**Background**

Integrators of automated guided vehicles choose their drive wheels from a catalogue. Two wheels on opposite sides of a chassis drive the vehicle and steer it by their difference in speed. They need a powered hub wheel with its motor and position feedback inside, ready to bolt on and plug into a servo drive.

**Goals**

- Wheel diameter 165 mm.
- 48 V DC supply; 10 N m at 260 rpm rated, 25 N m peak; no more than 350 W taken in at the rated point.
- Carry 200 kg on one wheel, and survive being dragged sideways under that load with a floor friction of 0.7.
- Report travel in steps of 0.2 mm or finer.
- Run 10,000 hours without lubrication.
- Weigh no more than 6 kg.
- 5,000 a year at a works cost of no more than 120 euros.

**Constraints**

- The vehicle holds the wheel from one side only, in a steel bracket 12 to 15 mm thick with an open slot 14 mm wide. The axle end is M16 x 1.5.
- No more than 105 mm from the bracket's wheel-side face to the far side of the wheel.
- The cable leaves on the bracket side.
- The vehicle's three-phase drive supplies 5 V to the sensors. It reads A, B and Z signals, three commutation signals 120 electrical degrees apart, and a winding thermistor.
- Indoor floors, 0 to 40 °C, dust and splashes: IP54. The wheel must not mark the floor.
- The maker is an electric-motor works with machining, presswork, winding, assembly and test bays. Local suppliers offer castings, forgings, extrusions, mouldings, sheet metal, rubber, heat treatment, plating, painting and electronics.

# The design

**What the floor and the bracket ask**

Positions are measured along the axle from the middle of the tread, positive toward the bracket.

- Rated output is 10 × 27.2 rad/s = 272 W. The wheel runs at 2.25 m/s and pulls 10 / 0.0825 = 121 N.
- 200 kg is 1,960 N. The axle's shoulder stands 47 mm from the tread's middle, so it sees 92 N m.
- A side skid adds 0.7 × 1,960 = 1,372 N at 82.5 mm radius, or 113 N m. The worst bending is 205 N m.

**Torque without gears**

1. *Direct drive with the rotor outside.* A small motor with a planetary set would also fit. But 10 arc minutes of lash is 0.24 mm at the tread, more than the travel step allowed, and gears wear. The shaft and winding stand still; rim, magnets and covers turn.

2. *A 100 mm stator, 45 mm long.* Rated torque needs 10 / (2π × 0.05² × 0.045) = 14 kPa of shear in the gap, which a closed motor can give. An 80 mm stator at the same shear would need a 70 mm stack, and the wheel would pass 105 mm.

3. *27 teeth and 30 poles.* Teeth and poles line up 270 times a turn, so cogging comes in small steps. The magnets are flat neodymium blocks, 45 x 10.6 x 2.5 mm. Curved ones would even out the gap but cost more. The gap is 0.49 mm at each magnet's middle; the fits may take about 0.3 mm of it at worst.

4. *18 turns of 1.2 mm copper on each tooth.* I estimate 7.3 A at rated torque, or 6.5 A/mm², and 0.29 ohm a phase. Cold copper loss is then 3 × 7.3² × 0.29 = 46 W.

**Getting two bearings inside 105 mm**

5. *The far bearing sits inside the stator.* The stator carrier is a thin aluminium tube on a web. The closed cover's hub reaches into it and holds a 6203 from -16 to -28 mm. That hub ends at -10.3 mm. Kept outside the carrier, which ends at -24 mm, it would add nearly 14 mm to a wheel that now takes 94 mm, and break the limit.

6. *6005 on the bracket side, 6203 on the closed side.* Their centres are 54.5 mm apart. The 6203 carries 1,960 × 32.5 / 54.5 = 1.17 kN and the 6005 0.79 kN. With a 9.6 kN rating the 6203 lasts (9.6 / 1.17)³ = 550 million turns, about 35,000 hours. In a skid it sees 3.2 kN, against a static rating of about 4.7 kN.

7. *Outer rings pressed, inner rings sliding.* The outer rings turn under the load and would creep if loose. The 6203 locates the wheel both ways; the 6005 floats against a wave washer.

**An axle clamped from one side**

8. *The shoulder carries the bending.* A hollow M16 thread alone has a section modulus of about 250 mm³, so 205 N m would put over 800 MPa in it. The nut is tightened to 140 N m, about 50 kN. The 22.5 mm shoulder then starts to open only at 50 kN × (22.5² + 17.2²) / (8 × 22.5) = 220 N m.

9. *A 25 mm bearing seat.* A 20 mm seat with the same lead-in for the seal would leave a 17.5 mm shoulder against the washer's 17.2 mm inner edge: almost nothing. The shaft is tempered 42CrMo4. Two flats 13.8 mm apart take the motor's torque in the slot. At a full 14 mm, the general tolerance of 0.2 mm would leave some axles too wide to enter it.

**A light wheel that still closes the magnetic circuit**

10. *Aluminium rim, steel ring.* An all-steel rim would add about 1.3 kg to an estimated 5 kg and break the limit. So only a 2.55 mm ring behind the magnets is steel. It is shrunk in with 0.1 mm of interference, and a knurled band keys it when the aluminium is hot.

11. *Tread of cast polyurethane rubber, 90 Shore A.* It should not mark the floor as black rubber does. It is 14.5 mm thick, bonded, and keyed in three grooves.

12. *Die-cast covers.* The closed cover turned from bar would start as a 1.3 kg billet and leave mostly chips. A casting also gives six ribs toward the screws for nothing. The cover seats are 112 and 110 mm, so the covers cannot be swapped and the step stops the steel ring.

**Knowing where the wheel is**

13. *Two sensor sets.* Three Hall latches between the tooth tips give commutation, but only 90 steps a turn, or 5.8 mm. A magnetic angle chip on the axis gives 1,024 lines, or 4,096 counts: 518 / 4,096 = 0.13 mm. An optical disc would need cleaner air. The chip faces a magnet in a small cap, so three screws open it for service.

**Cable and seals**

14. *Everything electrical belongs to the fixed side, so no cable twists.* A 7 mm cable enters the shaft's 8 mm bore. The phase and Hall leads leave through a rubber-lined window between the bearing and the carrier's hub; a tie too big for the window takes a pull. Five encoder cores run on to the blind end with about 30 mm of slack. Both plugs pass through the nut.

15. *A lip seal at the shaft, O-rings at both covers and the cap, and a rubber bush round the cable.*

**Making**

- Tread: cured on the rim in a mould, then skimmed. Rim: turned from tube, its three seats bored in one chucking. Ring: turned from seamless tube.
- Covers and carrier: die-cast A380, with drafted cores and turning stock on the seats.
- Shaft: turned, milled, tempered, ground. Cap: turned from bar.
- Laminations: 90 sheets stamped from 0.5 mm electrical steel. The last eight have notches for the Hall latches.
- End insulators and encoder base: moulded PA6-GF30. One insulator shape serves both ends, so it needs one mould.
- Slot liners: die-cut PET, folded hot. Coils: wound on their teeth.
- Window grommet: moulded silicone. Cable bush: cut from nitrile tube.
- Boards: FR4. The encoder board is reflowed; the Hall board's legs and cores are soldered into holes.
- Bought: magnets, bearings, seals, clips, key, screws, sensors, connectors, sleeves, cable tie, washers and nut.

**Assembly**

1. Bond the sheets on the carrier, add liners and insulators, wind and varnish.
2. Fit key and grommet to the shaft. Press the stator on up to the collar, with retaining compound.
3. Pull in the cable, join and sleeve the leads, tie them, and fit the Hall board.
4. Shrink the ring into the hot rim, cast the tread, then glue the magnets, which that heat would weaken.
5. Screw on the closed cover with its bearing.
6. Press the rotor over the stator from the closed side, on a mandrel in the shaft's end. The Hall board reaches 51 mm radius and the magnets 50.5 mm, so it cannot come from the other side.
7. Add wave washer, shaft cover and lip seal.
8. Through the closed cover's opening, fit circlip, encoder and cap.
9. Fit bush, washers, nut and plugs.

**Check against the brief**

- Diameter: met, 165 mm. Depth from the bracket: met, 94 mm.
- 10 N m at 260 rpm on 48 V: to be tested. I estimate 40 V needed and a winding at 125 °C in steady running; the test must include air at 40 °C. The thermistor trips the drive at 135 °C, so the estimate has to be worked out for that air first. 25 N m peak: to be tested.
- 350 W input: to be tested. Output and hot copper loss come to about 338 W, so little is left for iron and friction: 12 W, against which both losses have to be calculated before release.
- 200 kg: bearings suffice. The closed cover bends once a turn, at an estimated 29 MPa; its fatigue and the tread are to be tested.
- Side skid: missed until the nut is tightened harder. The shoulder's margin is thin, 220 against 205 N m. Tightening by torque can leave the preload a fifth low, and at 40 kN the shoulder opens at about 178 N m. Before any wheel is sold the nut must be tightened harder, until even its lowest preload is 52 kN: 46 kN against the bending, a tenth more in hand, and 1.4 kN for the skid's pull along the axle. The thread's stress and the pressure on the slotted bracket at the highest preload have to be worked out first, and the skid then tested. So does the moment that lifts the washer off the bracket: it bears only beside the slot, 3 mm beyond the shoulder, where the skid gives 211 N m. The cover is estimated at 132 MPa against a yield of 160 MPa.
- Travel step: missed until a 1,024-line chip, which gives 0.13 mm, is chosen and added to the encoder board. The model has none yet.
- 10,000 hours: bearings calculate to 35,000 by fatigue, but how long their sealed-in grease lasts at running heat isn't shown and must be calculated; seal and tread wear to be tested.
- Mass: about 5 kg estimated, to be weighed.
- Bracket and thread: met; a 15 mm plate leaves 5 mm of thread beyond the nut. The flats measure 14.0 mm at most, so they enter any slot that is no narrower than 14 mm.
- Cable side: met, through the threaded end. Drive signals: the Hall latches meet theirs, as 40° × 15 pole pairs = 600°, which is 120 electrical degrees short of two full cycles. The thermistor is wired; A, B and Z wait for the encoder chip.
- IP54 and floor marking: to be tested.
- Cost: not costed; parts, labour and tooling at 5,000 a year have to be added up against the 120 euros before release. Die-cast covers, flat magnets and the shared insulator serve it.

Weak spots: a loose nut throws the bending onto the thread, and nothing holds the wheel when power is off. A pair of wedge-locking washers under the nut guards against the first: a spring washer is pressed flat long before 50 kN and then no longer keeps the nut from turning. Their grip on the slotted bracket has to be tested. The model lacks the harder tightening of the nut and the encoder chip. The vehicle needs a brake that springs shut when power fails, sized for its full load on its steepest ramp; it costs the integrator a part and some room. The aluminium press fits slacken with heat and then rely on retaining compound.

design.py (build123d, millimetres) builds the pieces and their assembly, and ends with product, the parts list, where each made piece names the folder of its shop programs. Its other words: bodies: what moves as one, the first standing still; joins: how the copies of a body hold; joints: a tree, each at 0 in the pose drawn; flexible: thin and springy; cables: drawn only; order: each copy with the way it comes from, and how far; show: about six seconds of the product at work; stands: false if it is held, hung or bolted down; mounted: what a wall, door or bench holds; part_of: the larger machine; in_place: wound, tied or threaded where it sits; carries: the load of its use; yearly: how many are made in a year; spec: the ratings, loads, sizes and flows of such a product; drives: what moves each axis; tolerances: datums, sizes and fits that matter, by piece. Part 1 of 2:

FILE: design.py
"""AGV hub servo wheel: 165 mm, 48 V, 10 N m at 260 rpm, 200 kg, one shaft end, encoder inside.

The pieces are drawn about z, the axle, with z = 0 in the middle of the tread and +z toward the thread.
"""

import math

from build123d import *


# Tread and rim
WHEEL_D, WIDTH, TREAD_EDGE_R = 165, 56, 3
FACE_Z = WIDTH / 2
RIM_D = 136
BOND_GROOVES, BOND_W, BOND_DEPTH = (-16, 0, 16), 4, 1.5  # key the tread to the rim
RIM_BORE, RIM_STEP_BORE = 112, 110  # seats of the shaft cover and the closed cover
RING_SEAT_D = 111.5  # the rotor ring and its knurl pass clear of the shaft cover's sealing seat
LEAD_IN, EDGE_BREAK = 0.5, 0.3

# Cover screws, M4 x 10 with low heads
SCREWS, SCREW_CIRCLE = 6, 120
SCREW_D, SCREW_PITCH, SCREW_L, SCREW_HOLE = 4, 0.7, 10, 4.5
RECESS_D, SCREW_SEAT_Z = 7.6, 31
TAP_DRILL, TAP_DEPTH, DRILL_DEPTH = 3.3, 8.5, 11.5

# Covers, outside
DOME_Z, DOME_CORNER_R, DOME_BLEND_R, DOME_ANGLE, COVER_EDGE_R = 44, 48, 20, 35, 1
SEAL_BOSS_D, SEAL_BOSS_Z, SHAFT_HOLE_D = 42, 46, 34
# Covers, inside
WALL, STOCK, DRAFT = 3.5, 0.5, 2.5  # wall, turning stock, draft of the cores
SPIGOT_Z, SPIGOT_WALL, SPIGOT_PLAY = 23.5, 3, 0.04
CORD, GROOVE_Z, GROOVE_W, GROOVE_DEPTH = 1.5, 25, 2, 1.15  # O-ring and its groove
RIB_T, RIB_Z, RIB_NOSE_R, RIB_ROOT_R = 2.5, 36, 0.7, 0.8
GUSSET_FOOT_R, GUSSET_BLEND_R = 38, 20  # where the gussets of the closed cover's long hub run out into its ribs
SCREW_BOSS_D, POCKET_R = 12, 63
HUB_WALL, MAIN_HUB_Z, END_HUB_Z = 3.5, 27.5, 10.3  # the bearing hubs

# Encoder cap, flush in the closed cover, on three M3 x 8 countersunk screws
CAP_D, CAP_T, CAP_PLAY, CAP_SEAT_D = 52, 3, 0.4, 36
CAP_END_Z, CAP_GROOVE_Z, CAP_INSIDE_D = 37, 38, 31
CAP_SCREWS, CAP_SCREW_CIRCLE, CAP_SCREW_D, CAP_SCREW_PITCH, CAP_SCREW_L = 3, 42, 3, 0.5, 8
CAP_HEAD_D, CAP_HOLE, CAP_TAP_DEPTH, CAP_DRILL_DEPTH = 6.72, 3.4, 6, 8  # ISO 10642
CAP_Z = DOME_Z - CAP_T

# Bearings and seal: bore, outside, width, outside of the inner ring
MAIN_BEARING, MAIN_BEARING_Z = (25, 47, 12, 32), 26.5  # 6005-2RS C3: it floats on the shaft, against a wave washer
END_BEARING, END_BEARING_Z = (17, 40, 12, 24.4), -16  # 6203-2RS C3: it locates the wheel, each ring between a shoulder and a circlip
MAIN_GRIP, END_GRIP = 0.035, 0.03  # the outer rings turn under the load: they are pressed in, with retaining compound for when the covers pass 85 C
SEAT_PLAY = 0.015  # the inner rings slide on
MAIN_SEAT_D, MAIN_HOUSING_D = MAIN_BEARING[0] - SEAT_PLAY, MAIN_BEARING[1] - MAIN_GRIP
END_SEAT_D, END_HOUSING_D = END_BEARING[0] - SEAT_PLAY, END_BEARING[1] - END_GRIP
SEAL_OD, SEAL_W, SEAL_Z, SEAL_GRIP = 37, 5, 39.5, 0.15  # it goes in last, from outside
NOSE_D, NOSE_ANGLE = 22.5, 30  # the shaft's lead-in for the seal's lip, ISO 6194
WAVE_OD, WAVE_ID, WAVE_T, WAVE_HIGH = 35, 25.3, 0.4, 1.2  # 2.1 high when free
CLIP_T, CLIP_GROOVE_D, CLIP_GROOVE_W = 1, 16.2, 1.1  # DIN 471 for 17 mm
BORE_CLIP_T, BORE_GROOVE_D, BORE_GROOVE_W = 1.75, 42.5, 1.85  # DIN 472 for 40 mm
CLIP_Z, WAVE_Z, MAIN_FLOOR_Z = END_BEARING_Z - END_BEARING[2], MAIN_BEARING_Z - WAVE_HIGH, MAIN_BEARING_Z + MAIN_BEARING[2]

# Shaft: M16 x 1.5 with flats for the slot of the vehicle's bracket.
THREAD_D, THREAD_PITCH, TIP_Z, SHOULDER_Z, THREAD_END_Z = 16, 1.5, 84, 47, 51.5
FLATS, FLATS_Z, SHOULDER_R, TIP_CHAMFER = 13.8, 48, 0.6, 1.2  # at most 14.0 between the flats, for a 14 slot
COLLAR_D, COLLAR_Z, CARRIER_SEAT_D, SHAFT_END_Z = 26, 6, 22, -33.5
ABUTMENT_D, ABUTMENT_T = 30, 2  # carries the wave washer
RELIEF_W, RELIEF_DEPTH, SHRINK = 2, 0.3, 0.03  # grinding reliefs, interference of the carrier
BORE_D, MOUTH_D, MOUTH_DEPTH = 8, 10, 8  # the cable's way
WINDOW_W, WINDOW_L, WINDOW_Z, WINDOW_ANGLE = 7, 14, 15.5, 180
KEY_W, KEY_L, KEY_Z, KEY_SHAFT_DEPTH, KEY_HUB_DEPTH = 6, 16, -4.5, 3.5, 2.8  # DIN 6885 A
END_FLAT_R, END_FLAT_Z = 7.5, -30  # clocks the encoder base
WASHER_OD, WASHER_ID, WASHER_T = 26, 16.3, 3  # stays on the shoulder; a bracket of up to 17 goes between it and the wedge-locking pair
LOCK_OD, LOCK_ID, LOCK_T = 25.4, 17, 3.4  # a pair of wedge-locking washers
NUT_FLATS, NUT_CORNERS, NUT_H = 24, 27, 10.5

# Rotor: 30 poles
POLES, MAGNET_W, MAGNET_T = 30, 10.6, 2.5  # they lie edge to edge, 0.03 of glue apart, and so space each other
RING_BORE, RING_SHRINK, RING_KNURL_W = 106.5, 0.1, 12  # shrunk into the bare rim at 180 C; a knurled band keys it when the wheel is hot
RING_Z, RING_LIP_D, RING_LIP_T = 23, 105, 1  # half its length, and the lip that the magnets stop on
MAGNET_BACK_R = math.sqrt((RING_BORE / 2) ** 2 - (MAGNET_W / 2) ** 2)

# Stator: 27 slots, 0.5 mm air gap
SLOTS, STATOR_D, STATOR_BORE, STACK, SHEET_T = 27, 100, 56, 45, 0.5
TOOTH_W, TIP_R, SLOT_MOUTH, SLOT_FOOT_R = 4.2, 48.2, 2, 32.5
TAB_W, TAB_H, PIN_HOLE_D, PIN_R = 4, 1, 2, 30.5
NOTCH_W, NOTCHED_SHEETS = 4.2, 8  # for the Hall sensors
SLOT_PITCH, STACK_Z, SHEETS = 360 / SLOTS, STACK / 2, round(STACK / SHEET_T)
SLOT_ANGLES = [k * SLOT_PITCH for k in range(SLOTS)]
HALL_ANGLES = (-3 * SLOT_PITCH, 0, 3 * SLOT_PITCH)  # 120 electrical degrees apart
TOOTH_ANGLES = [HALL_ANGLES[0] + (k + 0.5) * SLOT_PITCH for k in range(SLOTS)]  # each sensor lies between two groups of three coils: neutral timing
PIN_ANGLES = (-7.5 * SLOT_PITCH, 7.5 * SLOT_PITCH)
FOOT_RADIUS = SLOT_FOOT_R * math.sin(math.radians(SLOT_PITCH / 2)) - TOOTH_W / 2
LINER_T, LINER_BEND_R, LINER_LIP = 0.25, 0.25, 2  # its lips line the tooth tips as far as the slot's mouth
LINER_LEG = TIP_R - SLOT_FOOT_R * math.cos(math.radians(SLOT_PITCH / 2)) - LINER_BEND_R - LINER_T

# Stator carrier
CARRIER_D, CARRIER_INSIDE_D, CARRIER_CHAMFER = 55.9, 50, 1  # as long as the stack; the leads cross its chamfered edge
FLANGE_D, FLANGE_T, HUB_D, HUB_END_Z = 59, 1.5, 35, -13
WEB_Z, WEB_T, SPOKES, SPOKE_H, VENT_D = -2.5, 3.5, 6, 13, 3.5
TAB_PLAY = 0.1

# End insulators and coils: 18 turns in two layers, the second in the grooves of the first
SKIRT_RADII, SKIRT_T, SADDLE_LIFT = (29.7, 31.8), 1.5, 0.3
LIP_T, LIP_W, LIP_H, PIN_D, PIN_L = 1.6, 7, 4, 1.8, 2
POST_W, PEG_D, PEG_L = 4, 1.2, 2
POST_ANGLES = [k * SLOT_PITCH for k in (-3.5, -1.5, 1.5, 3.5)]
PEG_R = TIP_R + LIP_T / 2
WIRE_D, WIRE_PITCH, TURNS, FIRST_LAYER_LEGS, TAIL_Z = 1.2, 1.25, 18, 24, 25
LAYER_STEP = WIRE_PITCH * math.cos(math.radians(30))
SADDLE_R = TOOTH_W / 2 + LINER_T
TOP_TURN_R = TIP_R - LINER_T - WIRE_PITCH / 2  # the outermost turn lies against the liner's lip

# Hall board
HALL_RADII, HALL_SPAN, HALL_Z, HALL_T = (36.5, 51), (-50, 66), 30, 1.2
SENSOR_R, SENSOR_SIZE, LEG_PITCH, LEG_W, LEG_HOLE = 49.2, (1.5, 4.1, 3), 1.27, 0.4, 0.75  # the sensors lie outside the liners' lips
BEAD_R, BEAD_ANGLE, BEAD_Z, BEAD_D, BEAD_L = 38.6, 2 * SLOT_PITCH, 18, 1.8, 4  # thermistor
PADS_R, PADS_ANGLE, PAD_PITCH, PAD_HOLE, HALL_WAYS = 38.7, 49, 3.6, 0.6, 6  # its cores are soldered through these holes
SENSOR_Z = STACK_Z - NOTCHED_SHEETS * SHEET_T

# Encoder
BASE_Z, BASE_H, BASE_WALL, BASE_PLAY, BASE_BOSS_D = -29.5, 5, 1.8, 0.1, 5.4
ENCODER_D, ENCODER_T, ENCODER_SCREW_R, ENCODER_HOLE, ENCODER_WAYS = 31, 1.6, 12, 2.4, 5
TAPPING_D, TAPPING_L, TAPPING_PILOT = 2.2, 6.5, 1.75
DISC_D, DISC_T, DISC_FLOOR_Z, DISC_PLAY = 6, 2.5, 41.6, 0.1  # the magnet stands 1.4 off the chip
ENCODER_Z = BASE_Z - BASE_H

# The encoder's socket and plug, Molex Pico-Clasp at 1 mm pitch: width, thickness, height
SOCKET_SIZE, PLUG_SIZE, PLUG_DEPTH = (7, 3, 4.7), (5.8, 2, 4.7), 3.3

# Cable
CABLE_D, LEAD_D, CORE_D, BUSH_D = 7, 2.2, 0.7, 10.5  # jacket, phase cores, signal cores, bush in the shaft's mouth
GROMMET_RADII, GROMMET_WALL, GROMMET_GRIP = (3, 12.5), 0.9, 0.2  # lines the window
SLEEVE_W, SLEEVE_H, SLEEVE_L = 5.8, 3, 18  # 4 mm sleeving over each soldered joint, pressed flat on the core
JOINT_R, SLEEVE_BED = 44, 0.2  # the sleeves are bedded on top of the coils
PHASE_TEETH, STAR_TOOTH = (18, 21, 24), 10  # the coils that they are bedded on
TIE_W, TIE_T, TIE_RUN = 2.5, 1, 4.2  # drawn tight round the four leads and too big for the window, it takes a pull on the cable
TURN_R, TURN_Z, CLIMB, LANE = 8.1, 21, 30, 2.6  # the leads turn out through the window, side by side, and climb at 30 degrees
# From the tie, over the carrier's edge and onto the coils: radius, angle and height of phases U, V, W and of the Hall lead
PHASE_WAYS = ([(21.5, 175, 22), (26, 173, 24), (34, 173, 29.5), (42, 180, 31)],
              [(23.5, 186, 23), (28.5, 194, 25.5), (34, 209, 32), (42, 220, 31)],
              [(25.5, 198, 24), (29.5, 214, 25.5), (31.5, 237, 29.5), (38, 252, 30.5)])
HALL_WAY = [(25, 164, 23.5), (29, 145, 25.5), (30, 116, 28), (31, 99, 30.5), (34, 80, 32.5)]
SLACK_R, SLACK_Z, SLACK_PITCH, SLACK_TURNS = 2.8, 1, 7.2, 2.5  # 30 mm of spare length in the encoder's cores
LINK_R, LINK_Z = 35.3, 28.3  # links over the coil ends
PHASE_PLUG, SIGNAL_PLUG = (16, 12.5, 5.2), (9, 10.5, 5)  # length, width, height: each passes through the axle nut
PHASE_PITCH, SIGNAL_PITCH = 3.5, 1.5
PLUG_X, PHASE_PLUG_Y, SIGNAL_PLUG_Y = 12, 107, 123

WHEEL_CLOCK, SHAFT_CLOCK, NUT_CLOCK = 3, -27, 2

BELOW, ABOVE = (Align.CENTER, Align.CENTER, Align.MAX), (Align.CENTER, Align.CENTER, Align.MIN)


def slope(degrees):
    return math.tan(math.radians(degrees))


def polar(r, angle, z=0):
    return Vector(r * math.cos(math.radians(angle)), r * math.sin(math.radians(angle)), z)


def outline(points, plane=Plane.XZ):
    """A closed sketch through points; a third number is the radius of that corner."""
    with BuildSketch() as sketch:
        with BuildLine():
            Polyline(*[point[:2] for point in points], close=True)
        make_face()
        for x, y, radius in (point for point in points if len(point) > 2):
            fillet(sketch.vertices().sort_by_distance((x, y, 0))[0], radius)
    return plane * sketch.sketch


def ring_section(inside, outside, z0, z1):
    return outline([(inside / 2, z0), (outside / 2, z0), (outside / 2, z1), (inside / 2, z1)])


def drilled(d, depth, z, way, point=118):
    """Half section of a drilled hole that starts at z and runs the given way along the axis."""
    return outline([(0, z), (d / 2, z), (d / 2, z + way * depth), (0, z + way * (depth + d / 2 / slope(point / 2)))])


# ---------------------------------------------------------------- Tread, rim and rotor

def make_tread():
    with BuildPart() as tread:
        revolve(outline([(RIM_D / 2, -FACE_Z), (WHEEL_D / 2, -FACE_Z, TREAD_EDGE_R), (WHEEL_D / 2, FACE_Z, TREAD_EDGE_R), (RIM_D / 2, FACE_Z)]))
        for z in BOND_GROOVES:
            revolve(ring_section(RIM_D - 2 * BOND_DEPTH, RIM_D, z - BOND_W / 2, z + BOND_W / 2))
    return tread.part


def rim_bore():
    """From the shaft side: the seats of the cover and the rotor ring, the ring's shoulder, the seat of the closed cover."""
    wide, ring, narrow = RIM_BORE / 2, RING_SEAT_D / 2, RIM_STEP_BORE / 2
    return [(wide + LEAD_IN, FACE_Z), (wide, FACE_Z - 2 * LEAD_IN), (wide, RING_Z), (ring, RING_Z - LEAD_IN), (ring, -RING_Z), (narrow, -RING_Z),
            (narrow, -FACE_Z + 2 * LEAD_IN), (narrow + LEAD_IN, -FACE_Z)]


def make_rim():
    with BuildPart() as rim:
        revolve(outline([*rim_bore(), (RIM_D / 2, -FACE_Z), (RIM_D / 2, FACE_Z)]))
        for z in BOND_GROOVES:
            revolve(ring_section(RIM_D - 2 * BOND_DEPTH, RIM_D, z - BOND_W / 2, z + BOND_W / 2), mode=Mode.SUBTRACT)
        for side in (1, -1):
            with Locations(Plane((0, 0, side * FACE_Z), (1, 0, 0), (0, 0, side))):
                with PolarLocations(SCREW_CIRCLE / 2, SCREWS):
                    Hole(SCREW_D / 2, TAP_DEPTH)
                    Hole(TAP_DRILL / 2, DRILL_DEPTH)
    return rim.part


def ring_bore():
    """From the shaft side: the seat of the magnets, and their lip."""
    r, lip = RING_BORE / 2, RING_LIP_T - RING_Z
    return [(r + EDGE_BREAK, RING_Z), (r, RING_Z - EDGE_BREAK), (r, lip), (RING_LIP_D / 2, lip), (RING_LIP_D / 2, -RING_Z)]


def make_rotor_ring():
    outside = (RING_SEAT_D + RING_SHRINK) / 2
    with BuildPart() as ring:
        revolve(outline([*ring_bore(), (outside, -RING_Z), (outside, RING_Z)]))
        chamfer(ring.edges().filter_by(GeomType.CIRCLE).group_by(SortBy.RADIUS)[-1], EDGE_BREAK)
    return ring.part


def make_magnet():
    with BuildPart() as magnet:
        Box(MAGNET_T, MAGNET_W, STACK, align=(Align.MAX, Align.CENTER, Align.MIN))
        chamfer(magnet.faces().sort_by(Axis.X)[0].edges(), 0.1)
        chamfer(magnet.faces().sort_by(Axis.X)[-1].edges().filter_by(Axis.Y), EDGE_BREAK)
    return magnet.part


# ---------------------------------------------------------------- Covers, both drawn with +z outward

def dome_z(r, offset=0):
    """Height of the dome's cone at radius r, or of a cone that lies offset outside it."""
    return DOME_Z - (r - DOME_CORNER_R) * slope(DOME_ANGLE) + offset / math.cos(math.radians(DOME_ANGLE))


def dome_corner(offset=0):
    return DOME_CORNER_R + offset * slope(DOME_ANGLE / 2), DOME_Z + offset, DOME_BLEND_R + offset


def dome(boss, offset=0):
    """The outside from the axis to the edge, with or without the seal's boss; offset adds turning stock."""
    edge, top, rise = RIM_D / 2 + offset, SEAL_BOSS_D / 2 + offset, SEAL_BOSS_Z - DOME_Z
    middle = [(0, SEAL_BOSS_Z + offset), (top, SEAL_BOSS_Z + offset, 1), (top + rise, DOME_Z + offset, 1)] if boss else [(0, DOME_Z + offset)]
    return [*middle, dome_corner(offset), (edge, dome_z(edge, offset), COVER_EDGE_R)]


def outer_seat(boss):
    """From the dome inward: the seat of the lip seal, or that of the encoder cap with the lead-in of its O-ring."""
    if boss:
        r = SEAL_OD / 2
        return [(r + EDGE_BREAK, SEAL_BOSS_Z), (r, SEAL_BOSS_Z - 2 * LEAD_IN), (r, SEAL_Z), (SHAFT_HOLE_D / 2, SEAL_Z)]
    r, hole = (CAP_D + CAP_PLAY) / 2, CAP_SEAT_D / 2
    return [(r + EDGE_BREAK, DOME_Z), (r, DOME_Z - EDGE_BREAK), (r, CAP_Z), (hole + 0.4, CAP_Z), (hole, CAP_Z - 0.8)]


def cover_skin(boss):
    """All that the die's cavity forms: the dome with its stock, the outer seat and six screw recesses."""
    parting, (_, top), _, (r, floor) = FACE_Z - STOCK, *outer_seat(boss)[:3]
    seat = [(0, floor + STOCK), (r - 0.4 - slope(DRAFT) * (top - floor), floor + STOCK, 0.8), (r - 0.4, top + STOCK)]
    with BuildPart() as skin:
        revolve(outline([*seat, *dome(boss, STOCK)[1:], (RIM_D / 2 + STOCK + 0.15, parting), (0, parting)]))
        with BuildSketch(Plane.XY.offset(SCREW_SEAT_Z)):
            with PolarLocations(SCREW_CIRCLE / 2, SCREWS):
                Circle(RECESS_D / 2)
        extrude(amount=DOME_Z - SCREW_SEAT_Z, taper=-1, mode=Mode.SUBTRACT)
    return skin.part


def cover_casting(boss, seat_d, hub, rib_z):
    """A cover as cast. seat_d: its seat in the rim; hub: the cored outline from the axis to the hub's mouth; rib_z: where the ribs meet the hub."""
    parting, roof, lean = FACE_Z - STOCK, DOME_Z - WALL, slope(DRAFT)
    spigot_z, spigot_out, spigot_in = SPIGOT_Z - STOCK, seat_d / 2 + STOCK, seat_d / 2 - SPIGOT_WALL
    spigot_root = spigot_in - lean * (dome_z(spigot_in, -WALL) - spigot_z)
    hub_r, hub_z = hub[-1][:2]
    pocket_in = spigot_out + 1.2
    foot = RIB_T / 2 - lean * (RIB_Z - rib_z) / 2
    head = foot + lean * (DOME_Z - rib_z)
    with BuildPart() as rib:
        extrude(outline([(-foot, rib_z), (foot, rib_z), (head, DOME_Z), (-head, DOME_Z)], Plane.YZ.offset(hub_r - 1)), amount=spigot_in - hub_r + 2, dir=(1, 0, 0))
        if rib_z < RIB_Z:  # a long hub has gussets
            extrude(outline([(0, 0), (0, rib_z - 1), (hub_r - 1, rib_z - 1), (GUSSET_FOOT_R, RIB_Z, GUSSET_BLEND_R), (RIM_D, RIB_Z), (RIM_D, 0)]),
                    amount=RIB_T, both=True, mode=Mode.SUBTRACT)
        flanks = rib.faces().sort_by(Axis.Y)
        fillet((flanks[0].edges() + flanks[-1].edges()).filter_by_position(Axis.Z, 0, RIB_Z + 0.1).filter_by_position(Axis.X, hub_r - 0.9, spigot_in), RIB_NOSE_R)
    sunk = roof - CAP_T  # the wall follows the seat of the encoder cap
    root = [(hub_r + lean * (roof - hub_z), roof, 1.5)] if boss else [(hub_r + lean * (sunk - hub_z), sunk, 1.5), (CAP_D / 2 + 2, sunk, 3), (CAP_D / 2 + 2 + CAP_T, roof, 3)]
    with BuildPart() as room:
        revolve(outline([*hub, *root, (*dome_corner(-WALL)[:2], 12), (spigot_root, dome_z(spigot_root, -WALL), 1.5),
                         (spigot_in, spigot_z), (spigot_in, 0), (0, 0)], Plane.XZ.rotated((0, 0, 180 / SCREWS))))
        with PolarLocations(0, SCREWS):  # a rib toward each screw
            add(rib.part, mode=Mode.SUBTRACT)
        fillet(room.edges(Select.NEW), RIB_ROOT_R)
    with BuildPart() as pockets:  # the flange is cored out between the screw bosses
        revolve(outline([(pocket_in, parting), (pocket_in + 0.3, dome_z(pocket_in + 0.3, -WALL), 0.8), (POCKET_R, dome_z(POCKET_R, -WALL), 0.8), (POCKET_R + 0.15, parting)]))
        with Locations((0, 0, parting)):
            with PolarLocations(SCREW_CIRCLE / 2, SCREWS):
                Cone(SCREW_BOSS_D / 2, SCREW_BOSS_D / 2 + 0.5, 10, align=ABOVE, mode=Mode.SUBTRACT)
    with BuildPart() as casting:
        add(cover_skin(boss))
        revolve(outline([(0, spigot_z), (spigot_out, spigot_z), (spigot_out + lean * (parting - spigot_z), parting), (0, parting)]))
        if hub_z < spigot_z:
            revolve(ring_section(0, 2 * spigot_in - 2, hub_z, spigot_z))
        add([room.part, pockets.part], mode=Mode.SUBTRACT)
    return casting.part


def spigot(seat_d):
    """The turned joint from the spigot's end to the cover's edge."""
    r = (seat_d - SPIGOT_PLAY) / 2
    return [(r - EDGE_BREAK, SPIGOT_Z), (r, SPIGOT_Z + EDGE_BREAK), (r, FACE_Z), (RIM_D / 2, FACE_Z)]


def machined_cover(casting, boss, seat_d, bore):
    with BuildPart() as cover:
        add(casting)
        inside = seat_d / 2 - SPIGOT_WALL - 1
        revolve(outline([*dome(boss), *spigot(seat_d)[::-1], (inside, SPIGOT_Z), (inside, 0), (0, 0)]), mode=Mode.INTERSECT)
        revolve(ring_section(seat_d - 2 * GROOVE_DEPTH, seat_d, GROOVE_Z, GROOVE_Z + GROOVE_W), mode=Mode.SUBTRACT)
        for cut in (faced(bore), outer_seat(boss)):
            revolve(outline([(0, cut[0][1]), *cut, (0, cut[-1][1])]), mode=Mode.SUBTRACT)
        with Locations((0, 0, SCREW_SEAT_Z)):
            with PolarLocations(SCREW_CIRCLE / 2, SCREWS):
                Hole(SCREW_HOLE / 2, SCREW_SEAT_Z - FACE_Z)
    return cover.part


def bearing_bore(seat_d, mouth, floor, hole_d, end):
    """From the hub's mouth: a bearing's seat, its shoulder and the hole beyond."""
    return [(seat_d / 2 + LEAD_IN, mouth), (seat_d / 2, mouth + LEAD_IN), (seat_d / 2, floor), (hole_d / 2, floor), (hole_d / 2, end)]


def shaft_cover_bore():
    return bearing_bore(MAIN_HOUSING_D, MAIN_HUB_Z, MAIN_FLOOR_Z, SHAFT_HOLE_D, SEAL_Z)


def closed_cover_bore():
    """It is open right through: the rotor runs over the stator on a mandrel in the shaft's end, and the encoder is fitted afterwards."""
    return bearing_bore(END_HOUSING_D, END_HUB_Z, -CLIP_Z, CAP_SEAT_D, CAP_Z)


def cored(bore, wall):
    """The hub as the core forms it, from the axis to its mouth, with stock and draft."""
    (_, mouth), _, (seat, floor), _, (hole, end) = bore
    lean = slope(DRAFT) / 1.5
    return [(0, end + STOCK), (hole - 0.4 - lean * (end - floor + 2 * STOCK), end + STOCK), (hole - 0.4, floor - STOCK),
            (seat - 0.4 - lean * (floor - mouth), floor - STOCK, 0.8), (seat - 0.4, mouth - STOCK), (seat + wall, mouth - STOCK, 1)]


def faced(bore):
    """The bore with the cut that faces its hub."""
    out, z = bore[0][0] + HUB_WALL + 1, bore[0][1]
    return [(out, z - 2 * STOCK), (out, z), *bore]


def shaft_cover_casting():
    return cover_casting(True, RIM_BORE, cored(shaft_cover_bore(), HUB_WALL), RIB_Z)


def make_shaft_cover():
    return machined_cover(shaft_cover_casting(), True, RIM_BORE, shaft_cover_bore())


def closed_cover_casting():
    return cover_casting(False, RIM_STEP_BORE, cored(closed_cover_bore(), HUB_WALL - 0.5), FACE_Z - 2)


def make_closed_cover():
    with BuildPart() as cover:
        add(machined_cover(closed_cover_casting(), False, RIM_STEP_BORE, closed_cover_bore()))
        revolve(ring_section(0, BORE_GROOVE_D, -END_BEARING_Z - BORE_GROOVE_W, -END_BEARING_Z), mode=Mode.SUBTRACT)
        with Locations((0, 0, CAP_Z)):
            with PolarLocations(CAP_SCREW_CIRCLE / 2, CAP_SCREWS):
                Hole(CAP_SCREW_D / 2, CAP_TAP_DEPTH)
                Hole((CAP_SCREW_D - CAP_SCREW_PITCH) / 2, CAP_DRILL_DEPTH)
    return cover.part


def cap_outside():
    """From the spigot's end to the outer face."""
    r, edge = (CAP_SEAT_D - SPIGOT_PLAY) / 2, CAP_D / 2
    return [(r - EDGE_BREAK, CAP_END_Z), (r, CAP_END_Z + EDGE_BREAK), (r, CAP_Z), (edge - EDGE_BREAK, CAP_Z), (edge, CAP_Z + EDGE_BREAK),
            (edge, DOME_Z - EDGE_BREAK), (edge - EDGE_BREAK, DOME_Z)]


def make_encoder_cap():
    with BuildPart() as cap:
        revolve(outline([(0, CAP_END_Z), *cap_outside(), (0, DOME_Z)]))
        revolve(ring_section(CAP_SEAT_D - 2 * GROOVE_DEPTH, CAP_SEAT_D, CAP_GROOVE_Z, CAP_GROOVE_Z + GROOVE_W), mode=Mode.SUBTRACT)
        revolve(ring_section(0, CAP_INSIDE_D, CAP_END_Z, DISC_FLOOR_Z - DISC_T), mode=Mode.SUBTRACT)  # room for the board's parts
        revolve(ring_section(0, DISC_D + DISC_PLAY, CAP_END_Z, DISC_FLOOR_Z), mode=Mode.SUBTRACT)  # pocket of the encoder magnet
        with Locations((0, 0, DOME_Z)):
            with PolarLocations(CAP_SCREW_CIRCLE / 2, CAP_SCREWS):
                CounterSinkHole(CAP_HOLE / 2, CAP_HEAD_D / 2, CAP_T, 90)
    return cap.part


# ---------------------------------------------------------------- Shaft and stator

def shaft_thread_side(stock=0):
    """From the tip to the abutment; stock is left on the seat for grinding."""
    thread, nose, seat, abutment = THREAD_D / 2, NOSE_D / 2, MAIN_SEAT_D / 2 + stock, ABUTMENT_D / 2
    return [(thread - TIP_CHAMFER, TIP_Z), (thread, TIP_Z - TIP_CHAMFER), (thread, SHOULDER_Z, SHOULDER_R), (nose, SHOULDER_Z),
            (seat, SHOULDER_Z - (seat - nose) / slope(NOSE_ANGLE), 1), (seat, WAVE_Z), (abutment - EDGE_BREAK, WAVE_Z), (abutment, WAVE_Z - EDGE_BREAK)]


def shaft_blind_side(stock=0):
    """From the blind end to the abutment."""
    seat, hub, collar, abutment, under = END_SEAT_D / 2, (CARRIER_SEAT_D + SHRINK) / 2, COLLAR_D / 2, ABUTMENT_D / 2, WAVE_Z - ABUTMENT_T
    return [(seat - LEAD_IN, SHAFT_END_Z), (seat + stock, SHAFT_END_Z + LEAD_IN + stock), (seat + stock, END_BEARING_Z), (hub - EDGE_BREAK, END_BEARING_Z),
            (hub + stock, END_BEARING_Z + (EDGE_BREAK + stock) / slope(20)), (hub + stock, COLLAR_Z), (collar - EDGE_BREAK, COLLAR_Z), (collar, COLLAR_Z + EDGE_BREAK),
            (collar, under, SHOULDER_R), (abutment - EDGE_BREAK, under), (abutment, under + EDGE_BREAK)]


# Grooves of the shaft: diameter at the bottom, from, to
SHAFT_GROOVES = [(MAIN_BEARING[0] - 2 * RELIEF_DEPTH, WAVE_Z, WAVE_Z + RELIEF_W),
                 (CARRIER_SEAT_D - 2 * RELIEF_DEPTH, COLLAR_Z - RELIEF_W, COLLAR_Z),
                 (END_BEARING[0] - 2 * RELIEF_DEPTH, END_BEARING_Z - RELIEF_W, END_BEARING_Z),
                 (CLIP_GROOVE_D, CLIP_Z - CLIP_GROOVE_W, CLIP_Z)]


def make_shaft():
    with BuildPart() as shaft:
        revolve(outline([(BORE_D / 2, TIP_Z), *shaft_thread_side(), *shaft_blind_side()[::-1], (BORE_D / 2, SHAFT_END_Z)]))
        for d, z0, z1 in SHAFT_GROOVES:
            revolve(ring_section(d, COLLAR_D, z0, z1), mode=Mode.SUBTRACT)
        for z, way in ((TIP_Z, -1), (SHAFT_END_Z, 1)):  # seat of the cable bush, room for the encoder's socket
            revolve(drilled(MOUTH_D, MOUTH_DEPTH, z, way, 140), mode=Mode.SUBTRACT)
            revolve(drilled(MOUTH_D + 2 * LEAD_IN, 0.01, z - way * 0.01, way, 90), mode=Mode.SUBTRACT)
        for side in (1, -1):  # the flats
            flat = [(side * FLATS / 2, TIP_Z), (side * FLATS / 2, FLATS_Z, 1), (side * THREAD_D, FLATS_Z), (side * THREAD_D, TIP_Z)]
            extrude(outline(flat), amount=THREAD_D, both=True, mode=Mode.SUBTRACT)
        with BuildSketch(Plane.YZ.offset(CARRIER_SEAT_D / 2 - KEY_SHAFT_DEPTH)):
            with Locations((0, KEY_Z)):
                SlotOverall(KEY_L, KEY_W, rotation=90)
        extrude(amount=KEY_W, mode=Mode.SUBTRACT)
        with BuildSketch(Plane.YZ):
            with Locations((0, WINDOW_Z)):
                SlotOverall(WINDOW_L, WINDOW_W, rotation=90)
        extrude(amount=-COLLAR_D, mode=Mode.SUBTRACT)
        with Locations((END_FLAT_R, 0, END_FLAT_Z)):
            Box(THREAD_D, THREAD_D, THREAD_D, align=(Align.MIN, Align.CENTER, Align.MAX), mode=Mode.SUBTRACT)
    return shaft.part


def carrier_casting(grip=0):
    """The carrier as cast; grip lengthens its flange for the lathe's chuck."""
    foot, top, shoulder, lean = -STACK_Z - FLANGE_T - STOCK - grip, STACK_Z + STOCK, -STACK_Z + STOCK, slope(1.5)
    outside, inside, flange, hub, bore = CARRIER_D / 2 + 0.3, CARRIER_INSIDE_D / 2, FLANGE_D / 2 + STOCK, HUB_D / 2, CARRIER_SEAT_D / 2 - 0.4
    over, under, hub_top = WEB_Z + WEB_T / 2, WEB_Z - WEB_T / 2, COLLAR_Z + STOCK
    with BuildPart() as spoke:
        low, high, half = WEB_Z - SPOKE_H / 2, WEB_Z + SPOKE_H / 2, RIB_T / 2
        extrude(outline([(-half, low, RIB_NOSE_R), (half, low, RIB_NOSE_R), (half + 0.4, WEB_Z), (half, high, RIB_NOSE_R), (-half, high, RIB_NOSE_R), (-half - 0.4, WEB_Z)],
                        Plane.YZ.offset(hub - 1)), amount=inside - hub + 2, dir=(1, 0, 0))
    with BuildPart() as carrier:
        revolve(outline([(flange + 0.2, foot), (flange, shoulder), (outside + slope(0.8) * (top - shoulder), shoulder, 0.8), (outside, top),
                         (inside, top), (inside - lean * (top - over), over, 1.2), (hub + lean * (hub_top - over) * 2, over, 1.2), (hub, hub_top),
                         (bore, hub_top), (bore - 0.45, WEB_Z), (bore, HUB_END_Z), (hub, HUB_END_Z, 1), (hub + lean * (under - HUB_END_Z) * 2, under, 1.2),
                         (inside - lean * (under + STACK_Z), under, 1.2), (inside + lean * (-STACK_Z - foot), foot)], Plane.XZ.rotated((0, 0, 180 / SPOKES))))
        with PolarLocations(0, SPOKES):
            add(spoke.part)
        fillet(carrier.edges(Select.NEW), RIB_ROOT_R)
        with Locations((0, 0, under)):
            with PolarLocations((hub + inside) / 2 - 0.1, SPOKES, 180 / SPOKES):
                Cone(VENT_D / 2 - 0.3, VENT_D / 2, WEB_T, align=ABOVE, mode=Mode.SUBTRACT)
    return carrier.part


def carrier_outside():
    r = CARRIER_D / 2
    return [(r - EDGE_BREAK, STACK_Z), (r, STACK_Z - EDGE_BREAK), (r, -STACK_Z), (FLANGE_D / 2, -STACK_Z), (FLANGE_D / 2, -STACK_Z - FLANGE_T)]


def carrier_edge():
    """The chamfer inside its open end, run out into the air."""
    r = CARRIER_INSIDE_D / 2
    return [(r + CARRIER_CHAMFER, STACK_Z), (r - CARRIER_CHAMFER, STACK_Z - 2 * CARRIER_CHAMFER)]


def carrier_bore():
    r = CARRIER_SEAT_D / 2
    return [(r + LEAD_IN, COLLAR_Z), (r, COLLAR_Z - LEAD_IN), (r, HUB_END_Z - 1)]


def make_stator_carrier():
    with BuildPart() as carrier:
        add(carrier_casting())
        revolve(outline([(0, STACK_Z), *carrier_outside(), (0, -STACK_Z - FLANGE_T)]), mode=Mode.INTERSECT)
        revolve(outline([(0, STACK_Z), *carrier_edge()]), mode=Mode.SUBTRACT)
        revolve(outline([(0, COLLAR_Z + 1), (HUB_D / 2 + 1, COLLAR_Z + 1), (HUB_D / 2 + 1, COLLAR_Z), *carrier_bore(), (0, HUB_END_Z - 1)]), mode=Mode.SUBTRACT)
        Box(CARRIER_SEAT_D / 2 + KEY_HUB_DEPTH, KEY_W, STACK, align=(Align.MIN, Align.CENTER, Align.CENTER), mode=Mode.SUBTRACT)  # keyway
        with Locations((-STATOR_BORE / 2 + TAB_H + TAB_PLAY, 0, 0)):  # groove for the tabs of the laminations
            Box(TAB_W, TAB_W + TAB_PLAY, 2 * STACK, align=(Align.MAX, Align.CENTER, Align.CENTER), mode=Mode.SUBTRACT)
    return carrier.part


def slot_outline(mouth):
    """A slot along +x with a round foot, parallel teeth and its mouth run out past the stator's edge."""
    half, out = SLOT_PITCH / 2, STATOR_D / 2 + 0.5
    foot, tip = (Vector(u, -TOOTH_W / 2).rotate(Axis.Z, half) for u in (SLOT_FOOT_R * math.cos(math.radians(half)), TIP_R))
    neck = tip.X + (tip.Y - mouth / 2) * slope(half)
    nose = SLOT_FOOT_R - FOOT_RADIUS
    side = [(nose, foot.Y - (foot.X - nose) * slope(half), FOOT_RADIUS - 0.02), (tip.X, tip.Y, 0.25), (neck, mouth / 2, 0.25), (out, mouth / 2)]
    return side + [(x, -y, *r) for x, y, *r in side[::-1]]


def slot_mouths(notched):
    return [(a, NOTCH_W if notched and any(abs(polar(1, a) - polar(1, b)) < 0.01 for b in HALL_ANGLES) else SLOT_MOUTH) for a in SLOT_ANGLES]


def lamination(notched):
    with BuildPart() as sheet:
        with BuildSketch():
            Circle(STATOR_D / 2)
            Circle(STATOR_BORE / 2, mode=Mode.SUBTRACT)
            with Locations((-STATOR_BORE / 2, 0)):
                RectangleRounded(2 * TAB_H, TAB_W, 0.25)
            with Locations(*[polar(PIN_R, a) for a in PIN_ANGLES]):
                Circle(PIN_HOLE_D / 2, mode=Mode.SUBTRACT)
            add([Rot(0, 0, a) * outline(slot_outline(mouth), Plane.XY) for a, mouth in slot_mouths(notched)], mode=Mode.SUBTRACT)
        extrude(amount=SHEET_T)
    return sheet.part


def make_lamination():
    return lamination(False)


def make_notched_lamination():
    return lamination(True)


def make_slot_liner():
    """A fold of film about its own z axis, open toward +x, with a lip turned in under each tooth tip."""
    half, r, bend = SLOT_PITCH / 2, FOOT_RADIUS - LINER_T / 2, LINER_BEND_R + LINER_T / 2
    roots = [polar(r, side * (90 + half)) for side in (1, -1)]
    with BuildPart() as liner:
        with BuildSketch():
            with BuildLine():
                ThreePointArc(roots[0], (-r, 0), roots[1])
                for side, root in zip((1, -1), roots):
                    outward, inward = polar(1, side * half), polar(1, side * (half - 90))
                    leg = Line(root, root + outward * LINER_LEG)
                    corner = TangentArc(leg @ 1, leg @ 1 + (outward + inward) * bend, tangent=outward)
                    Line(corner @ 1, corner @ 1 + inward * LINER_LIP)
            trace(line_width=LINER_T)
        extrude(amount=STACK_Z, both=True)
    return liner.part


def make_end_insulator():
    """Lies on z = 0: a skirt on the yoke, a saddle and a lip on each tooth, posts for the Hall board, two pins."""
    with BuildPart() as tooth:
        with BuildSketch(Plane.YZ.offset(SKIRT_RADII[1] - 1)):
            with Locations((0, SADDLE_LIFT)):
                Circle(SADDLE_R)
            Rectangle(2 * SADDLE_R, 2 * SADDLE_LIFT)
            split(bisect_by=Plane.XZ, keep=Keep.BOTTOM)
        extrude(amount=TIP_R - SKIRT_RADII[1] + 1.5)
        with BuildSketch():
            with Locations((PEG_R, 0)):
                Rectangle(LIP_T, LIP_W)
        extrude(amount=LIP_H, taper=1)
    with BuildPart() as post:
        with BuildSketch(Plane.XY.offset(LIP_H)):
            with Locations((PEG_R, 0)):
                Rectangle(LIP_T - 2 * LIP_H * slope(1), POST_W)
        extrude(amount=HALL_Z - STACK_Z - LIP_H, taper=1)
        with Locations((PEG_R, 0, HALL_Z - STACK_Z)):
            Cone(PEG_D / 2, PEG_D / 2 - 0.05, PEG_L, align=ABOVE)
    with BuildPart() as insulator:
        revolve(outline([(SKIRT_RADII[0], 0), (SKIRT_RADII[1], 0), (SKIRT_RADII[1] - 0.05, SKIRT_T), (SKIRT_RADII[0] + 0.05, SKIRT_T)]))
        add([Rot(0, 0, a) * tooth.part for a in TOOTH_ANGLES])
        add([Rot(0, 0, a) * post.part for a in POST_ANGLES])
        with Locations(*[polar(PIN_R + 0.1, a) for a in PIN_ANGLES]):
            Cone(PIN_D / 2 - 0.15, PIN_D / 2 - 0.1, PIN_L, align=BELOW)
    return insulator.part


def coil_legs():
    """Where each straight leg lies in its slot, along and across the tooth: outward in the first layer, back in the second."""
    legs = []
    for k in range(2 * TURNS):
        steps, layer = (k if k <= FIRST_LAYER_LEGS else 2 * FIRST_LAYER_LEGS - 1 - k), k // FIRST_LAYER_LEGS
        legs.append(Vector(min(SLOT_FOOT_R + steps * WIRE_PITCH / 2, TOP_TURN_R), (-1) ** k * (SADDLE_R + WIRE_PITCH / 2 + layer * LAYER_STEP)))
    return legs


def coil_ends():
    """How far from the stack's middle each half turn begins; the second layer crosses the first there, and stands a whole wire above it."""
    return [STACK_Z + SADDLE_LIFT + (k + 1) // FIRST_LAYER_LEGS * (WIRE_PITCH - LAYER_STEP) for k in range(2 * TURNS - 1)]


def make_coil():
    legs = coil_legs()
    with BuildPart() as coil:
        with BuildLine() as path:
            here = legs[0] + (0, 0, TAIL_Z)
            for k, (leg, following, end) in enumerate(zip(legs, legs[1:], coil_ends())):
                way = (-1) ** (k + 1)
                Line(here, leg + (0, 0, way * end))
                here = following + (0, 0, way * end)
                TangentArc(leg + (0, 0, way * end), here, tangent=(0, 0, way))
            Line(here, legs[-1] + (0, 0, TAIL_Z))
        with BuildSketch(Plane.XY.offset(TAIL_Z)):
            with Locations(legs[0]):
                Circle(WIRE_D / 2)
        sweep(path=path.wire())
    return coil.part


# ---------------------------------------------------------------- Sensors and boards

def sensor_legs(angle):
    return [polar(SENSOR_R, angle) + polar(k * LEG_PITCH, angle + 90) for k in (-1, 0, 1)]


def core_pads():
    """The holes of the Hall lead's cores: thermistor, U, V, W, 5 V, ground."""
    return [polar(PADS_R, PADS_ANGLE) + polar((k - (HALL_WAYS - 1) / 2) * PAD_PITCH, PADS_ANGLE + 90) for k in range(HALL_WAYS)]


def make_hall_board():
    with BuildPart() as board:
        with BuildSketch():
            with BuildLine():
                arcs = [CenterArc((0, 0), r, HALL_SPAN[0], HALL_SPAN[1] - HALL_SPAN[0]) for r in HALL_RADII]
                for end in (0, 1):
                    Line(arcs[0] @ end, arcs[1] @ end)
            make_face()
            with Locations(*[polar(PEG_R, a) for a in POST_ANGLES]):
                Circle(PEG_D / 2 + 0.1, mode=Mode.SUBTRACT)
            with Locations(*[leg for a in HALL_ANGLES for leg in sensor_legs(a)], *[polar(BEAD_R + k * LEG_PITCH / 2, BEAD_ANGLE) for k in (-1, 1)]):
                Circle(LEG_HOLE / 2, mode=Mode.SUBTRACT)
            with Locations(*core_pads()):
                Circle(PAD_HOLE / 2, mode=Mode.SUBTRACT)
        extrude(amount=HALL_T)
    return board.part


def make_hall_sensor():
    with BuildPart() as sensor:
        Box(*SENSOR_SIZE, align=ABOVE)
        chamfer(sensor.faces().sort_by(Axis.X)[-1].edges().filter_by(Axis.Z), 0.5)
        with Locations(*[(0, k * LEG_PITCH) for k in (-1, 0, 1)]):
            Box(LEG_W, LEG_W, HALL_Z + HALL_T + 0.8 - SENSOR_Z, align=ABOVE)
    return sensor.part


def make_thermistor():
    with BuildPart() as thermistor:
        Cylinder(BEAD_D / 2, BEAD_L, align=ABOVE)
        fillet(thermistor.edges().sort_by(Axis.Z)[0], 0.7)
        with Locations(*[(k * LEG_PITCH / 2, 0, BEAD_L) for k in (-1, 1)]):
            Cylinder(LEG_W / 2, HALL_Z + HALL_T + 0.8 - BEAD_Z - BEAD_L, align=ABOVE)
    return thermistor.part


def make_encoder_socket():
    """Its back lies on z = 0 and the plug comes from +z."""
    with BuildPart() as socket:
        Box(*SOCKET_SIZE, align=ABOVE)
        with Locations((0, 0, SOCKET_SIZE[2] - PLUG_DEPTH)):
            Box(*PLUG_SIZE, align=ABOVE, mode=Mode.SUBTRACT)
    return socket.part


def make_encoder_plug():
    """Drawn in the frame of its socket."""
    with BuildPart() as plug:
        with Locations((0, 0, SOCKET_SIZE[2] - PLUG_DEPTH)):
            Box(*PLUG_SIZE, align=ABOVE)
        with Locations((0, 0, SOCKET_SIZE[2])):
            Box(*SOCKET_SIZE[:2], PLUG_SIZE[2] - PLUG_DEPTH, align=ABOVE)
    return plug.part


def make_encoder_base():
    """Stands on z = 0 and carries the board on top; the shaft's end stops under its lip."""
    bore, lip = (END_BEARING[0] + BASE_PLAY) / 2, BASE_Z - SHAFT_END_Z
    with BuildPart() as base:
        with BuildSketch():
            Circle(bore + BASE_WALL)
            SlotOverall(2 * ENCODER_SCREW_R + BASE_BOSS_D, BASE_BOSS_D, rotation=90)
        extrude(amount=BASE_H, taper=1)
        with BuildPart(mode=Mode.SUBTRACT):
            revolve(outline([(0, 0), (bore + 0.35, 0), (bore + 0.03, 0.3), (bore, lip), (bore - 1.5, lip), (bore - 1.55, BASE_H), (0, BASE_H)]))
            with Locations((END_FLAT_R + BASE_PLAY / 2, 0, BASE_Z - END_FLAT_Z + 0.3)):
                Box(BASE_H, 2 * bore, BASE_H, align=(Align.MIN, Align.CENTER, Align.MIN), mode=Mode.SUBTRACT)
        with Locations((0, ENCODER_SCREW_R), (0, -ENCODER_SCREW_R)):
            Cone(TAPPING_PILOT / 2 - 0.03, TAPPING_PILOT / 2 + 0.03, BASE_H, align=ABOVE, mode=Mode.SUBTRACT)
    return base.part


def make_encoder_board():
    with BuildPart() as board:
        with BuildSketch():
            Circle(ENCODER_D / 2)
            with Locations((0, ENCODER_SCREW_R), (0, -ENCODER_SCREW_R)):
                Circle(ENCODER_HOLE / 2, mode=Mode.SUBTRACT)
        extrude(amount=ENCODER_T)
    return board.part


def make_encoder_magnet():
    with BuildPart() as magnet:
        Cylinder(DISC_D / 2, DISC_T, align=BELOW)
        chamfer(magnet.edges().filter_by(GeomType.CIRCLE), 0.2)
    return magnet.part


# ---------------------------------------------------------------- Standard parts

def tube(inside, outside, length):
    with BuildPart() as part:
        revolve(ring_section(inside, outside, 0, length))
    return part.part


def ball_track(bearing, play=0):
    """Section of the ring that the balls sweep."""
    bore, outside, width, _ = bearing
    with BuildSketch(Plane.XZ) as section:
        with Locations(((bore + outside) / 4, width / 2)):
            Circle(0.29 * (outside - bore) / 2 + play)
    return section.sketch


def inner_ring(bearing):
    bore, _, width, outside = bearing
    with BuildPart() as ring:
        revolve(ring_section(bore, outside, 0, width))
        revolve(ball_track(bearing, 0.02), mode=Mode.SUBTRACT)
    return ring.part


def outer_ring(bearing):
    """With its balls and the two rubber seals, which lie 0.3 below the faces."""
    _, outside, width, inside = bearing
    with BuildPart() as ring:
        revolve(ring_section(inside, outside, 0, width))
        revolve(ball_track(bearing))
        for z in (0, width - 0.3):
            revolve(ring_section(inside, outside - 0.8 * (outside - inside) / 2, z, z + 0.3), mode=Mode.SUBTRACT)
    return ring.part


def make_lip_seal():
    """The air side lies on z = 0; the sealing lip and the dust lip touch the shaft."""
    r, h, w = MAIN_BEARING[0] / 2, (SEAL_OD + SEAL_GRIP - MAIN_BEARING[0]) / 2, SEAL_W
    case = [(0.93, 0), (1, 0.1), (1, 0.9), (0.93, 1), (0.76, 1), (0.72, 0.95), (0.72, 0.28)]
    lips = [(0.3, 0.28), (0.25, 0.42), (0.4, 0.58), (0.4, 0.85), (0.3, 0.95), (0.23, 0.95), (0, 0.72), (0.2, 0.28), (0.2, 0.2), (0, 0.1), (0, 0.04), (0.22, 0)]
    with BuildPart() as seal:
        revolve(outline([(r + a * h, b * w) for a, b in case] + [(r + a * w, b * w) for a, b in lips]))
    return seal.part


def o_ring(seat_d):
    with BuildPart() as ring:
        Torus((seat_d - CORD) / 2, CORD / 2)
    return ring.part


def make_wave_washer():
    wave = (WAVE_HIGH - WAVE_T) / 2
    edges = [Edge.make_spline([polar(d / 2, a, wave + wave * math.cos(math.radians(3 * a))) for a in range(0, 360, 10)], periodic=True) for d in (WAVE_ID, WAVE_OD)]
    with BuildPart() as washer:
        extrude(Face.make_surface_from_curves(*edges), amount=WAVE_T, dir=(0, 0, 1))
    return washer.part


def make_circlip():
    inner, back, lug, lug_w, gap, hole = CLIP_GROOVE_D / 2, 2.3, 3.8, 3.4, 3.3, 1.7
    across = (gap + lug_w) / 2
    with BuildPart() as clip:
        with BuildSketch():
            with Locations((0, 0.2 * back)):
                Circle(inner + 0.8 * back)
            with Locations((-across, -0.6 * inner), (across, -0.6 * inner)):
                Rectangle(lug_w, inner + lug, align=(Align.CENTER, Align.MAX))
            Circle(inner + lug, mode=Mode.INTERSECT)
            Circle(inner, mode=Mode.SUBTRACT)
            Rectangle(gap, inner + 2 * lug, align=(Align.CENTER, Align.MAX), mode=Mode.SUBTRACT)
            down = math.sqrt((inner + lug - hole) ** 2 - across**2)
            with Locations((-across, -down), (across, -down)):
                Circle(hole / 2, mode=Mode.SUBTRACT)
        extrude(amount=CLIP_T)
    return clip.part

def make_bore_circlip():
    outer, back, lug, gap, hole = BORE_GROOVE_D / 2, 3.9, 5.8, 7, 2.5
    reach, across = outer - lug + hole, gap / 2 + hole
    with BuildPart() as clip:
        with BuildSketch():
            Circle(outer + back)
            with Locations((0, -0.2 * back)):
                Circle(outer - 0.8 * back, mode=Mode.SUBTRACT)
            with Locations(Rot(0, 0, math.degrees(math.asin(across / reach))) * Pos(-gap / 4, -outer)):
                Rectangle(2 * hole + gap / 2, 2 * lug)
            mirror(about=Plane.YZ)
            Circle(outer, mode=Mode.INTERSECT)
            Rectangle(gap, 2 * outer, align=(Align.CENTER, Align.MAX), mode=Mode.SUBTRACT)
            down = math.sqrt(reach**2 - across**2)
            with Locations((-across, -down), (across, -down)):
                Circle(hole / 2, mode=Mode.SUBTRACT)
        extrude(amount=BORE_CLIP_T)
    return clip.part


def make_key():
    with BuildPart() as key:
        with BuildSketch():
            SlotOverall(KEY_L, KEY_W)
        extrude(amount=KEY_W)
        chamfer(key.faces().sort_by(Axis.Z)[0].edges() + key.faces().sort_by(Axis.Z)[-1].edges(), 0.3)
    return key.part


def make_cover_screw():
    head_d, head_h, socket = 7, 2.8, 2.5
    with BuildPart() as screw:
        revolve(outline([(0, -SCREW_L), (SCREW_D / 2 - 0.45, -SCREW_L), (SCREW_D / 2, 0.45 - SCREW_L), (SCREW_D / 2, 0), (head_d / 2, 0),
                         (head_d / 2, head_h - 0.4), (head_d / 2 - 0.35, head_h), (0, head_h)]))
        with BuildSketch(Plane.XY.offset(head_h)):
            RegularPolygon(socket / 2, 6, major_radius=False)
        extrude(amount=-2.2, mode=Mode.SUBTRACT)
    return screw.part


def make_cap_screw():
    r, head, socket = CAP_SCREW_D / 2, CAP_HEAD_D / 2, 2
    with BuildPart() as screw:
        revolve(outline([(0, -CAP_SCREW_L), (r - 0.3, -CAP_SCREW_L), (r, 0.3 - CAP_SCREW_L), (r, r - head), (head, 0), (0, 0)]))
        with BuildSketch():
            RegularPolygon(socket / 2, 6, major_radius=False)
        extrude(amount=-1.3, mode=Mode.SUBTRACT)
    return screw.part


def make_board_screw():
    head_d, head_h, point = 4.2, 1.8, 1.75
    with BuildPart() as screw:
        revolve(outline([(0, -TAPPING_L), (0.2, -TAPPING_L), (TAPPING_D / 2, point - TAPPING_L), (TAPPING_D / 2, 0), (head_d / 2, 0), (head_d / 2, head_h, 0.75), (0, head_h)]))
        with BuildSketch(Plane.XY.offset(head_h)):
            Rectangle(2.2, 0.5)
            Rectangle(0.5, 2.2)
        extrude(amount=-1, mode=Mode.SUBTRACT)
    return screw.part


def make_flat_washer():
    with BuildPart() as washer:
        revolve(ring_section(WASHER_ID, WASHER_OD, 0, WASHER_T))
        chamfer(washer.edges().filter_by(GeomType.CIRCLE).group_by(SortBy.RADIUS)[-1], EDGE_BREAK)
        chamfer(washer.edges().filter_by(GeomType.CIRCLE).group_by(SortBy.RADIUS)[0], THREAD_D / 2 + SHOULDER_R - WASHER_ID / 2)  # clears the shoulder's fillet
    return washer.part


def make_wedge_washers():
    """The pair as it comes, glued together; a notch marks the joint, and the wedges and teeth are not drawn."""
    r, joint = LOCK_OD / 2, LOCK_T / 2
    with BuildPart() as washers:
        revolve(outline([(LOCK_ID / 2, 0), (r, 0), (r, joint - 0.3), (r - 0.3, joint), (r, joint + 0.3), (r, LOCK_T), (LOCK_ID / 2, LOCK_T)]))
    return washers.part


def make_nut():
    face, corner = NUT_FLATS / 2 - 0.5, NUT_CORNERS / 2
    bevel = (corner - face) * slope(30)
    with BuildPart() as nut:
        with BuildSketch():
            RegularPolygon(NUT_FLATS / 2, 6, major_radius=False, rotation=30)
        extrude(amount=NUT_H)
        revolve(outline([(THREAD_D / 2, 0), (face + 1, 0), (corner, bevel / 2), (corner, NUT_H - bevel), (face, NUT_H), (THREAD_D / 2, NUT_H)]), mode=Mode.INTERSECT)
    return nut.part


def make_cable_bush():
    return tube(CABLE_D, BUSH_D, MOUTH_DEPTH)


def make_window_grommet():
    with BuildPart() as grommet:
        with BuildSketch():
            SlotOverall(WINDOW_L + GROMMET_GRIP, WINDOW_W + GROMMET_GRIP)
            offset(amount=-GROMMET_WALL, mode=Mode.SUBTRACT)
        extrude(amount=GROMMET_RADII[1] - GROMMET_RADII[0])
        chamfer(grommet.faces().sort_by(Axis.Z)[-1].outer_wire().edges(), 0.3)
    return grommet.part


def make_joint_sleeve():
    with BuildPart() as sleeve:
        with BuildSketch():
            SlotOverall(SLEEVE_W, SLEEVE_H, rotation=90)
            offset(amount=(LEAD_D - SLEEVE_H) / 2, mode=Mode.SUBTRACT)
        extrude(amount=SLEEVE_L / 2, both=True)
    return sleeve.part


def make_cable_tie():
    """Closed round four leads that lie two by two."""
    bundle, head = LANE + LEAD_D, (3.6, 4.6, 4.6)
    with BuildPart() as tie:
        with Locations((-(bundle + head[0] + TIE_T) / 2, 0)):
            Box(*head)
            fillet(tie.edges().filter_by(Axis.X), 1)
        with BuildSketch():
            RectangleRounded(bundle + 2 * TIE_T, bundle + 2 * TIE_T, LEAD_D / 2 + TIE_T)
            RectangleRounded(bundle, bundle, LEAD_D / 2, mode=Mode.SUBTRACT)
        extrude(amount=TIE_W / 2, both=True)
    return tie.part


def cable_plug(size, rows, ways, pitch, socket_d):
    """A plug that lies on z = 0 and takes its cable at x = 0, with a rib that keys it."""
    length, width, height = size
    with BuildPart() as plug:
        Box(length, width, height, align=(Align.MIN, Align.CENTER, Align.MIN))
        fillet(plug.edges().filter_by(Axis.X), height / 5)
        with Locations((length, width / 6, height)):
            Box(length / 2, 2, 2, align=(Align.MAX, Align.CENTER, Align.CENTER))
        with Locations(Plane((length, 0, height / 2), (0, 1, 0), (1, 0, 0))):
            with GridLocations(pitch, pitch, ways, rows):
                Hole(socket_d / 2, length / 2)
    return plug.part


def make_phase_plug():
    return cable_plug(PHASE_PLUG, 1, 3, PHASE_PITCH, 2)


def make_signal_plug():
    return cable_plug(SIGNAL_PLUG, 2, 6, SIGNAL_PITCH, 0.8)


# ---------------------------------------------------------------- Places

LEVEL = Location(Plane((0, 0, WHEEL_D / 2), x_dir=(0, -1, 0), z_dir=(-1, 0, 0)))
FIXED, TURNING = LEVEL * Rot(0, 0, SHAFT_CLOCK), LEVEL * Rot(0, 0, WHEEL_CLOCK)
AXLE = Plane(FIXED)
FLIP = Rot(180, 0, 0)  # toward the closed side
ENCODER = FIXED * Pos(0, 0, ENCODER_Z) * FLIP
ENCODER_SOCKET = ENCODER * FLIP
UPHILL = polar(math.cos(math.radians(CLIMB)), WINDOW_ANGLE, math.sin(math.radians(CLIMB)))
BUNDLE = Plane(polar(TURN_R, WINDOW_ANGLE, TURN_Z) + polar(TURN_R * math.sin(math.radians(CLIMB)), WINDOW_ANGLE, -TURN_R * math.cos(math.radians(CLIMB))),
               x_dir=polar(1, WINDOW_ANGLE + 90), z_dir=UPHILL)
PHASE_LANES, HALL_LANE = [(-1, 1), (1, 1), (1, -1)], (-1, -1)  # U, V, W and the Hall lead, side by side in the bundle
COIL_TOP_Z = coil_ends()[-1] + abs(coil_legs()[-1].Y) + WIRE_PITCH / 2
JOINTS = [Plane(polar(JOINT_R, TOOTH_ANGLES[k], COIL_TOP_Z + SLEEVE_H / 2 - SLEEVE_BED), x_dir=(0, 0, 1), z_dir=polar(1, TOOTH_ANGLES[k] + 90)) for k in (*PHASE_TEETH, STAR_TOOTH)]


def at(r, angle, z):
    return Rot(0, 0, angle) * Pos(r, 0, z)


def world(point):
    return [round(v, 3) for v in AXLE.from_local_coords(point)]


def cable(d, finish, stations):
    """A cable of the fixed link through (point, direction) pairs in the axle's frame."""
    return {"d": d, "finish": finish, "through": [["stator", world(p), list(AXLE.from_local_coords(Vector(way).normalized()) - AXLE.origin)] for p, way in stations]}


def station(r, angle, z, outward=0, around=0, up=0):
    return polar(r, angle, z), polar(outward, angle, up) + polar(around, angle + 90)


def lead(place, way, *beyond):
    """Stations of a lead from the jacket's end in the bore, out through the window and the tie, and along its way toward what lies beyond."""
    aside, radius = polar(place[0] * LANE / 2, WINDOW_ANGLE + 90), TURN_R - place[1] * LANE / 2
    turns = [math.radians(k * (90 + CLIMB) / 3) for k in range(4)]
    arc = [(polar(TURN_R - radius * math.cos(t), WINDOW_ANGLE, TURN_Z - radius * math.sin(t)) + aside, polar(math.sin(t), WINDOW_ANGLE, -math.cos(t))) for t in turns]
    points = [arc[-1][0] + UPHILL * (TIE_RUN + TIE_W / 2), *(polar(*point) for point in way), *beyond]
    bends = [(b, (b - a).normalized() * (c - b).length + (c - b).normalized() * (b - a).length) for a, b, c in zip(points, points[1:], points[2:])]
    return [(arc[0][0] + (0, 0, TURN_R), arc[0][1]), *arc, (points[0], UPHILL), *bends]


def in_sleeve(joint, *places):
    """Stations in a joint's sleeve: -1 is where the lead enters, 0 the joint, 1 the far end."""
    return [(joint.origin + joint.z_dir * place * SLEEVE_L / 2, joint.z_dir) for place in places]
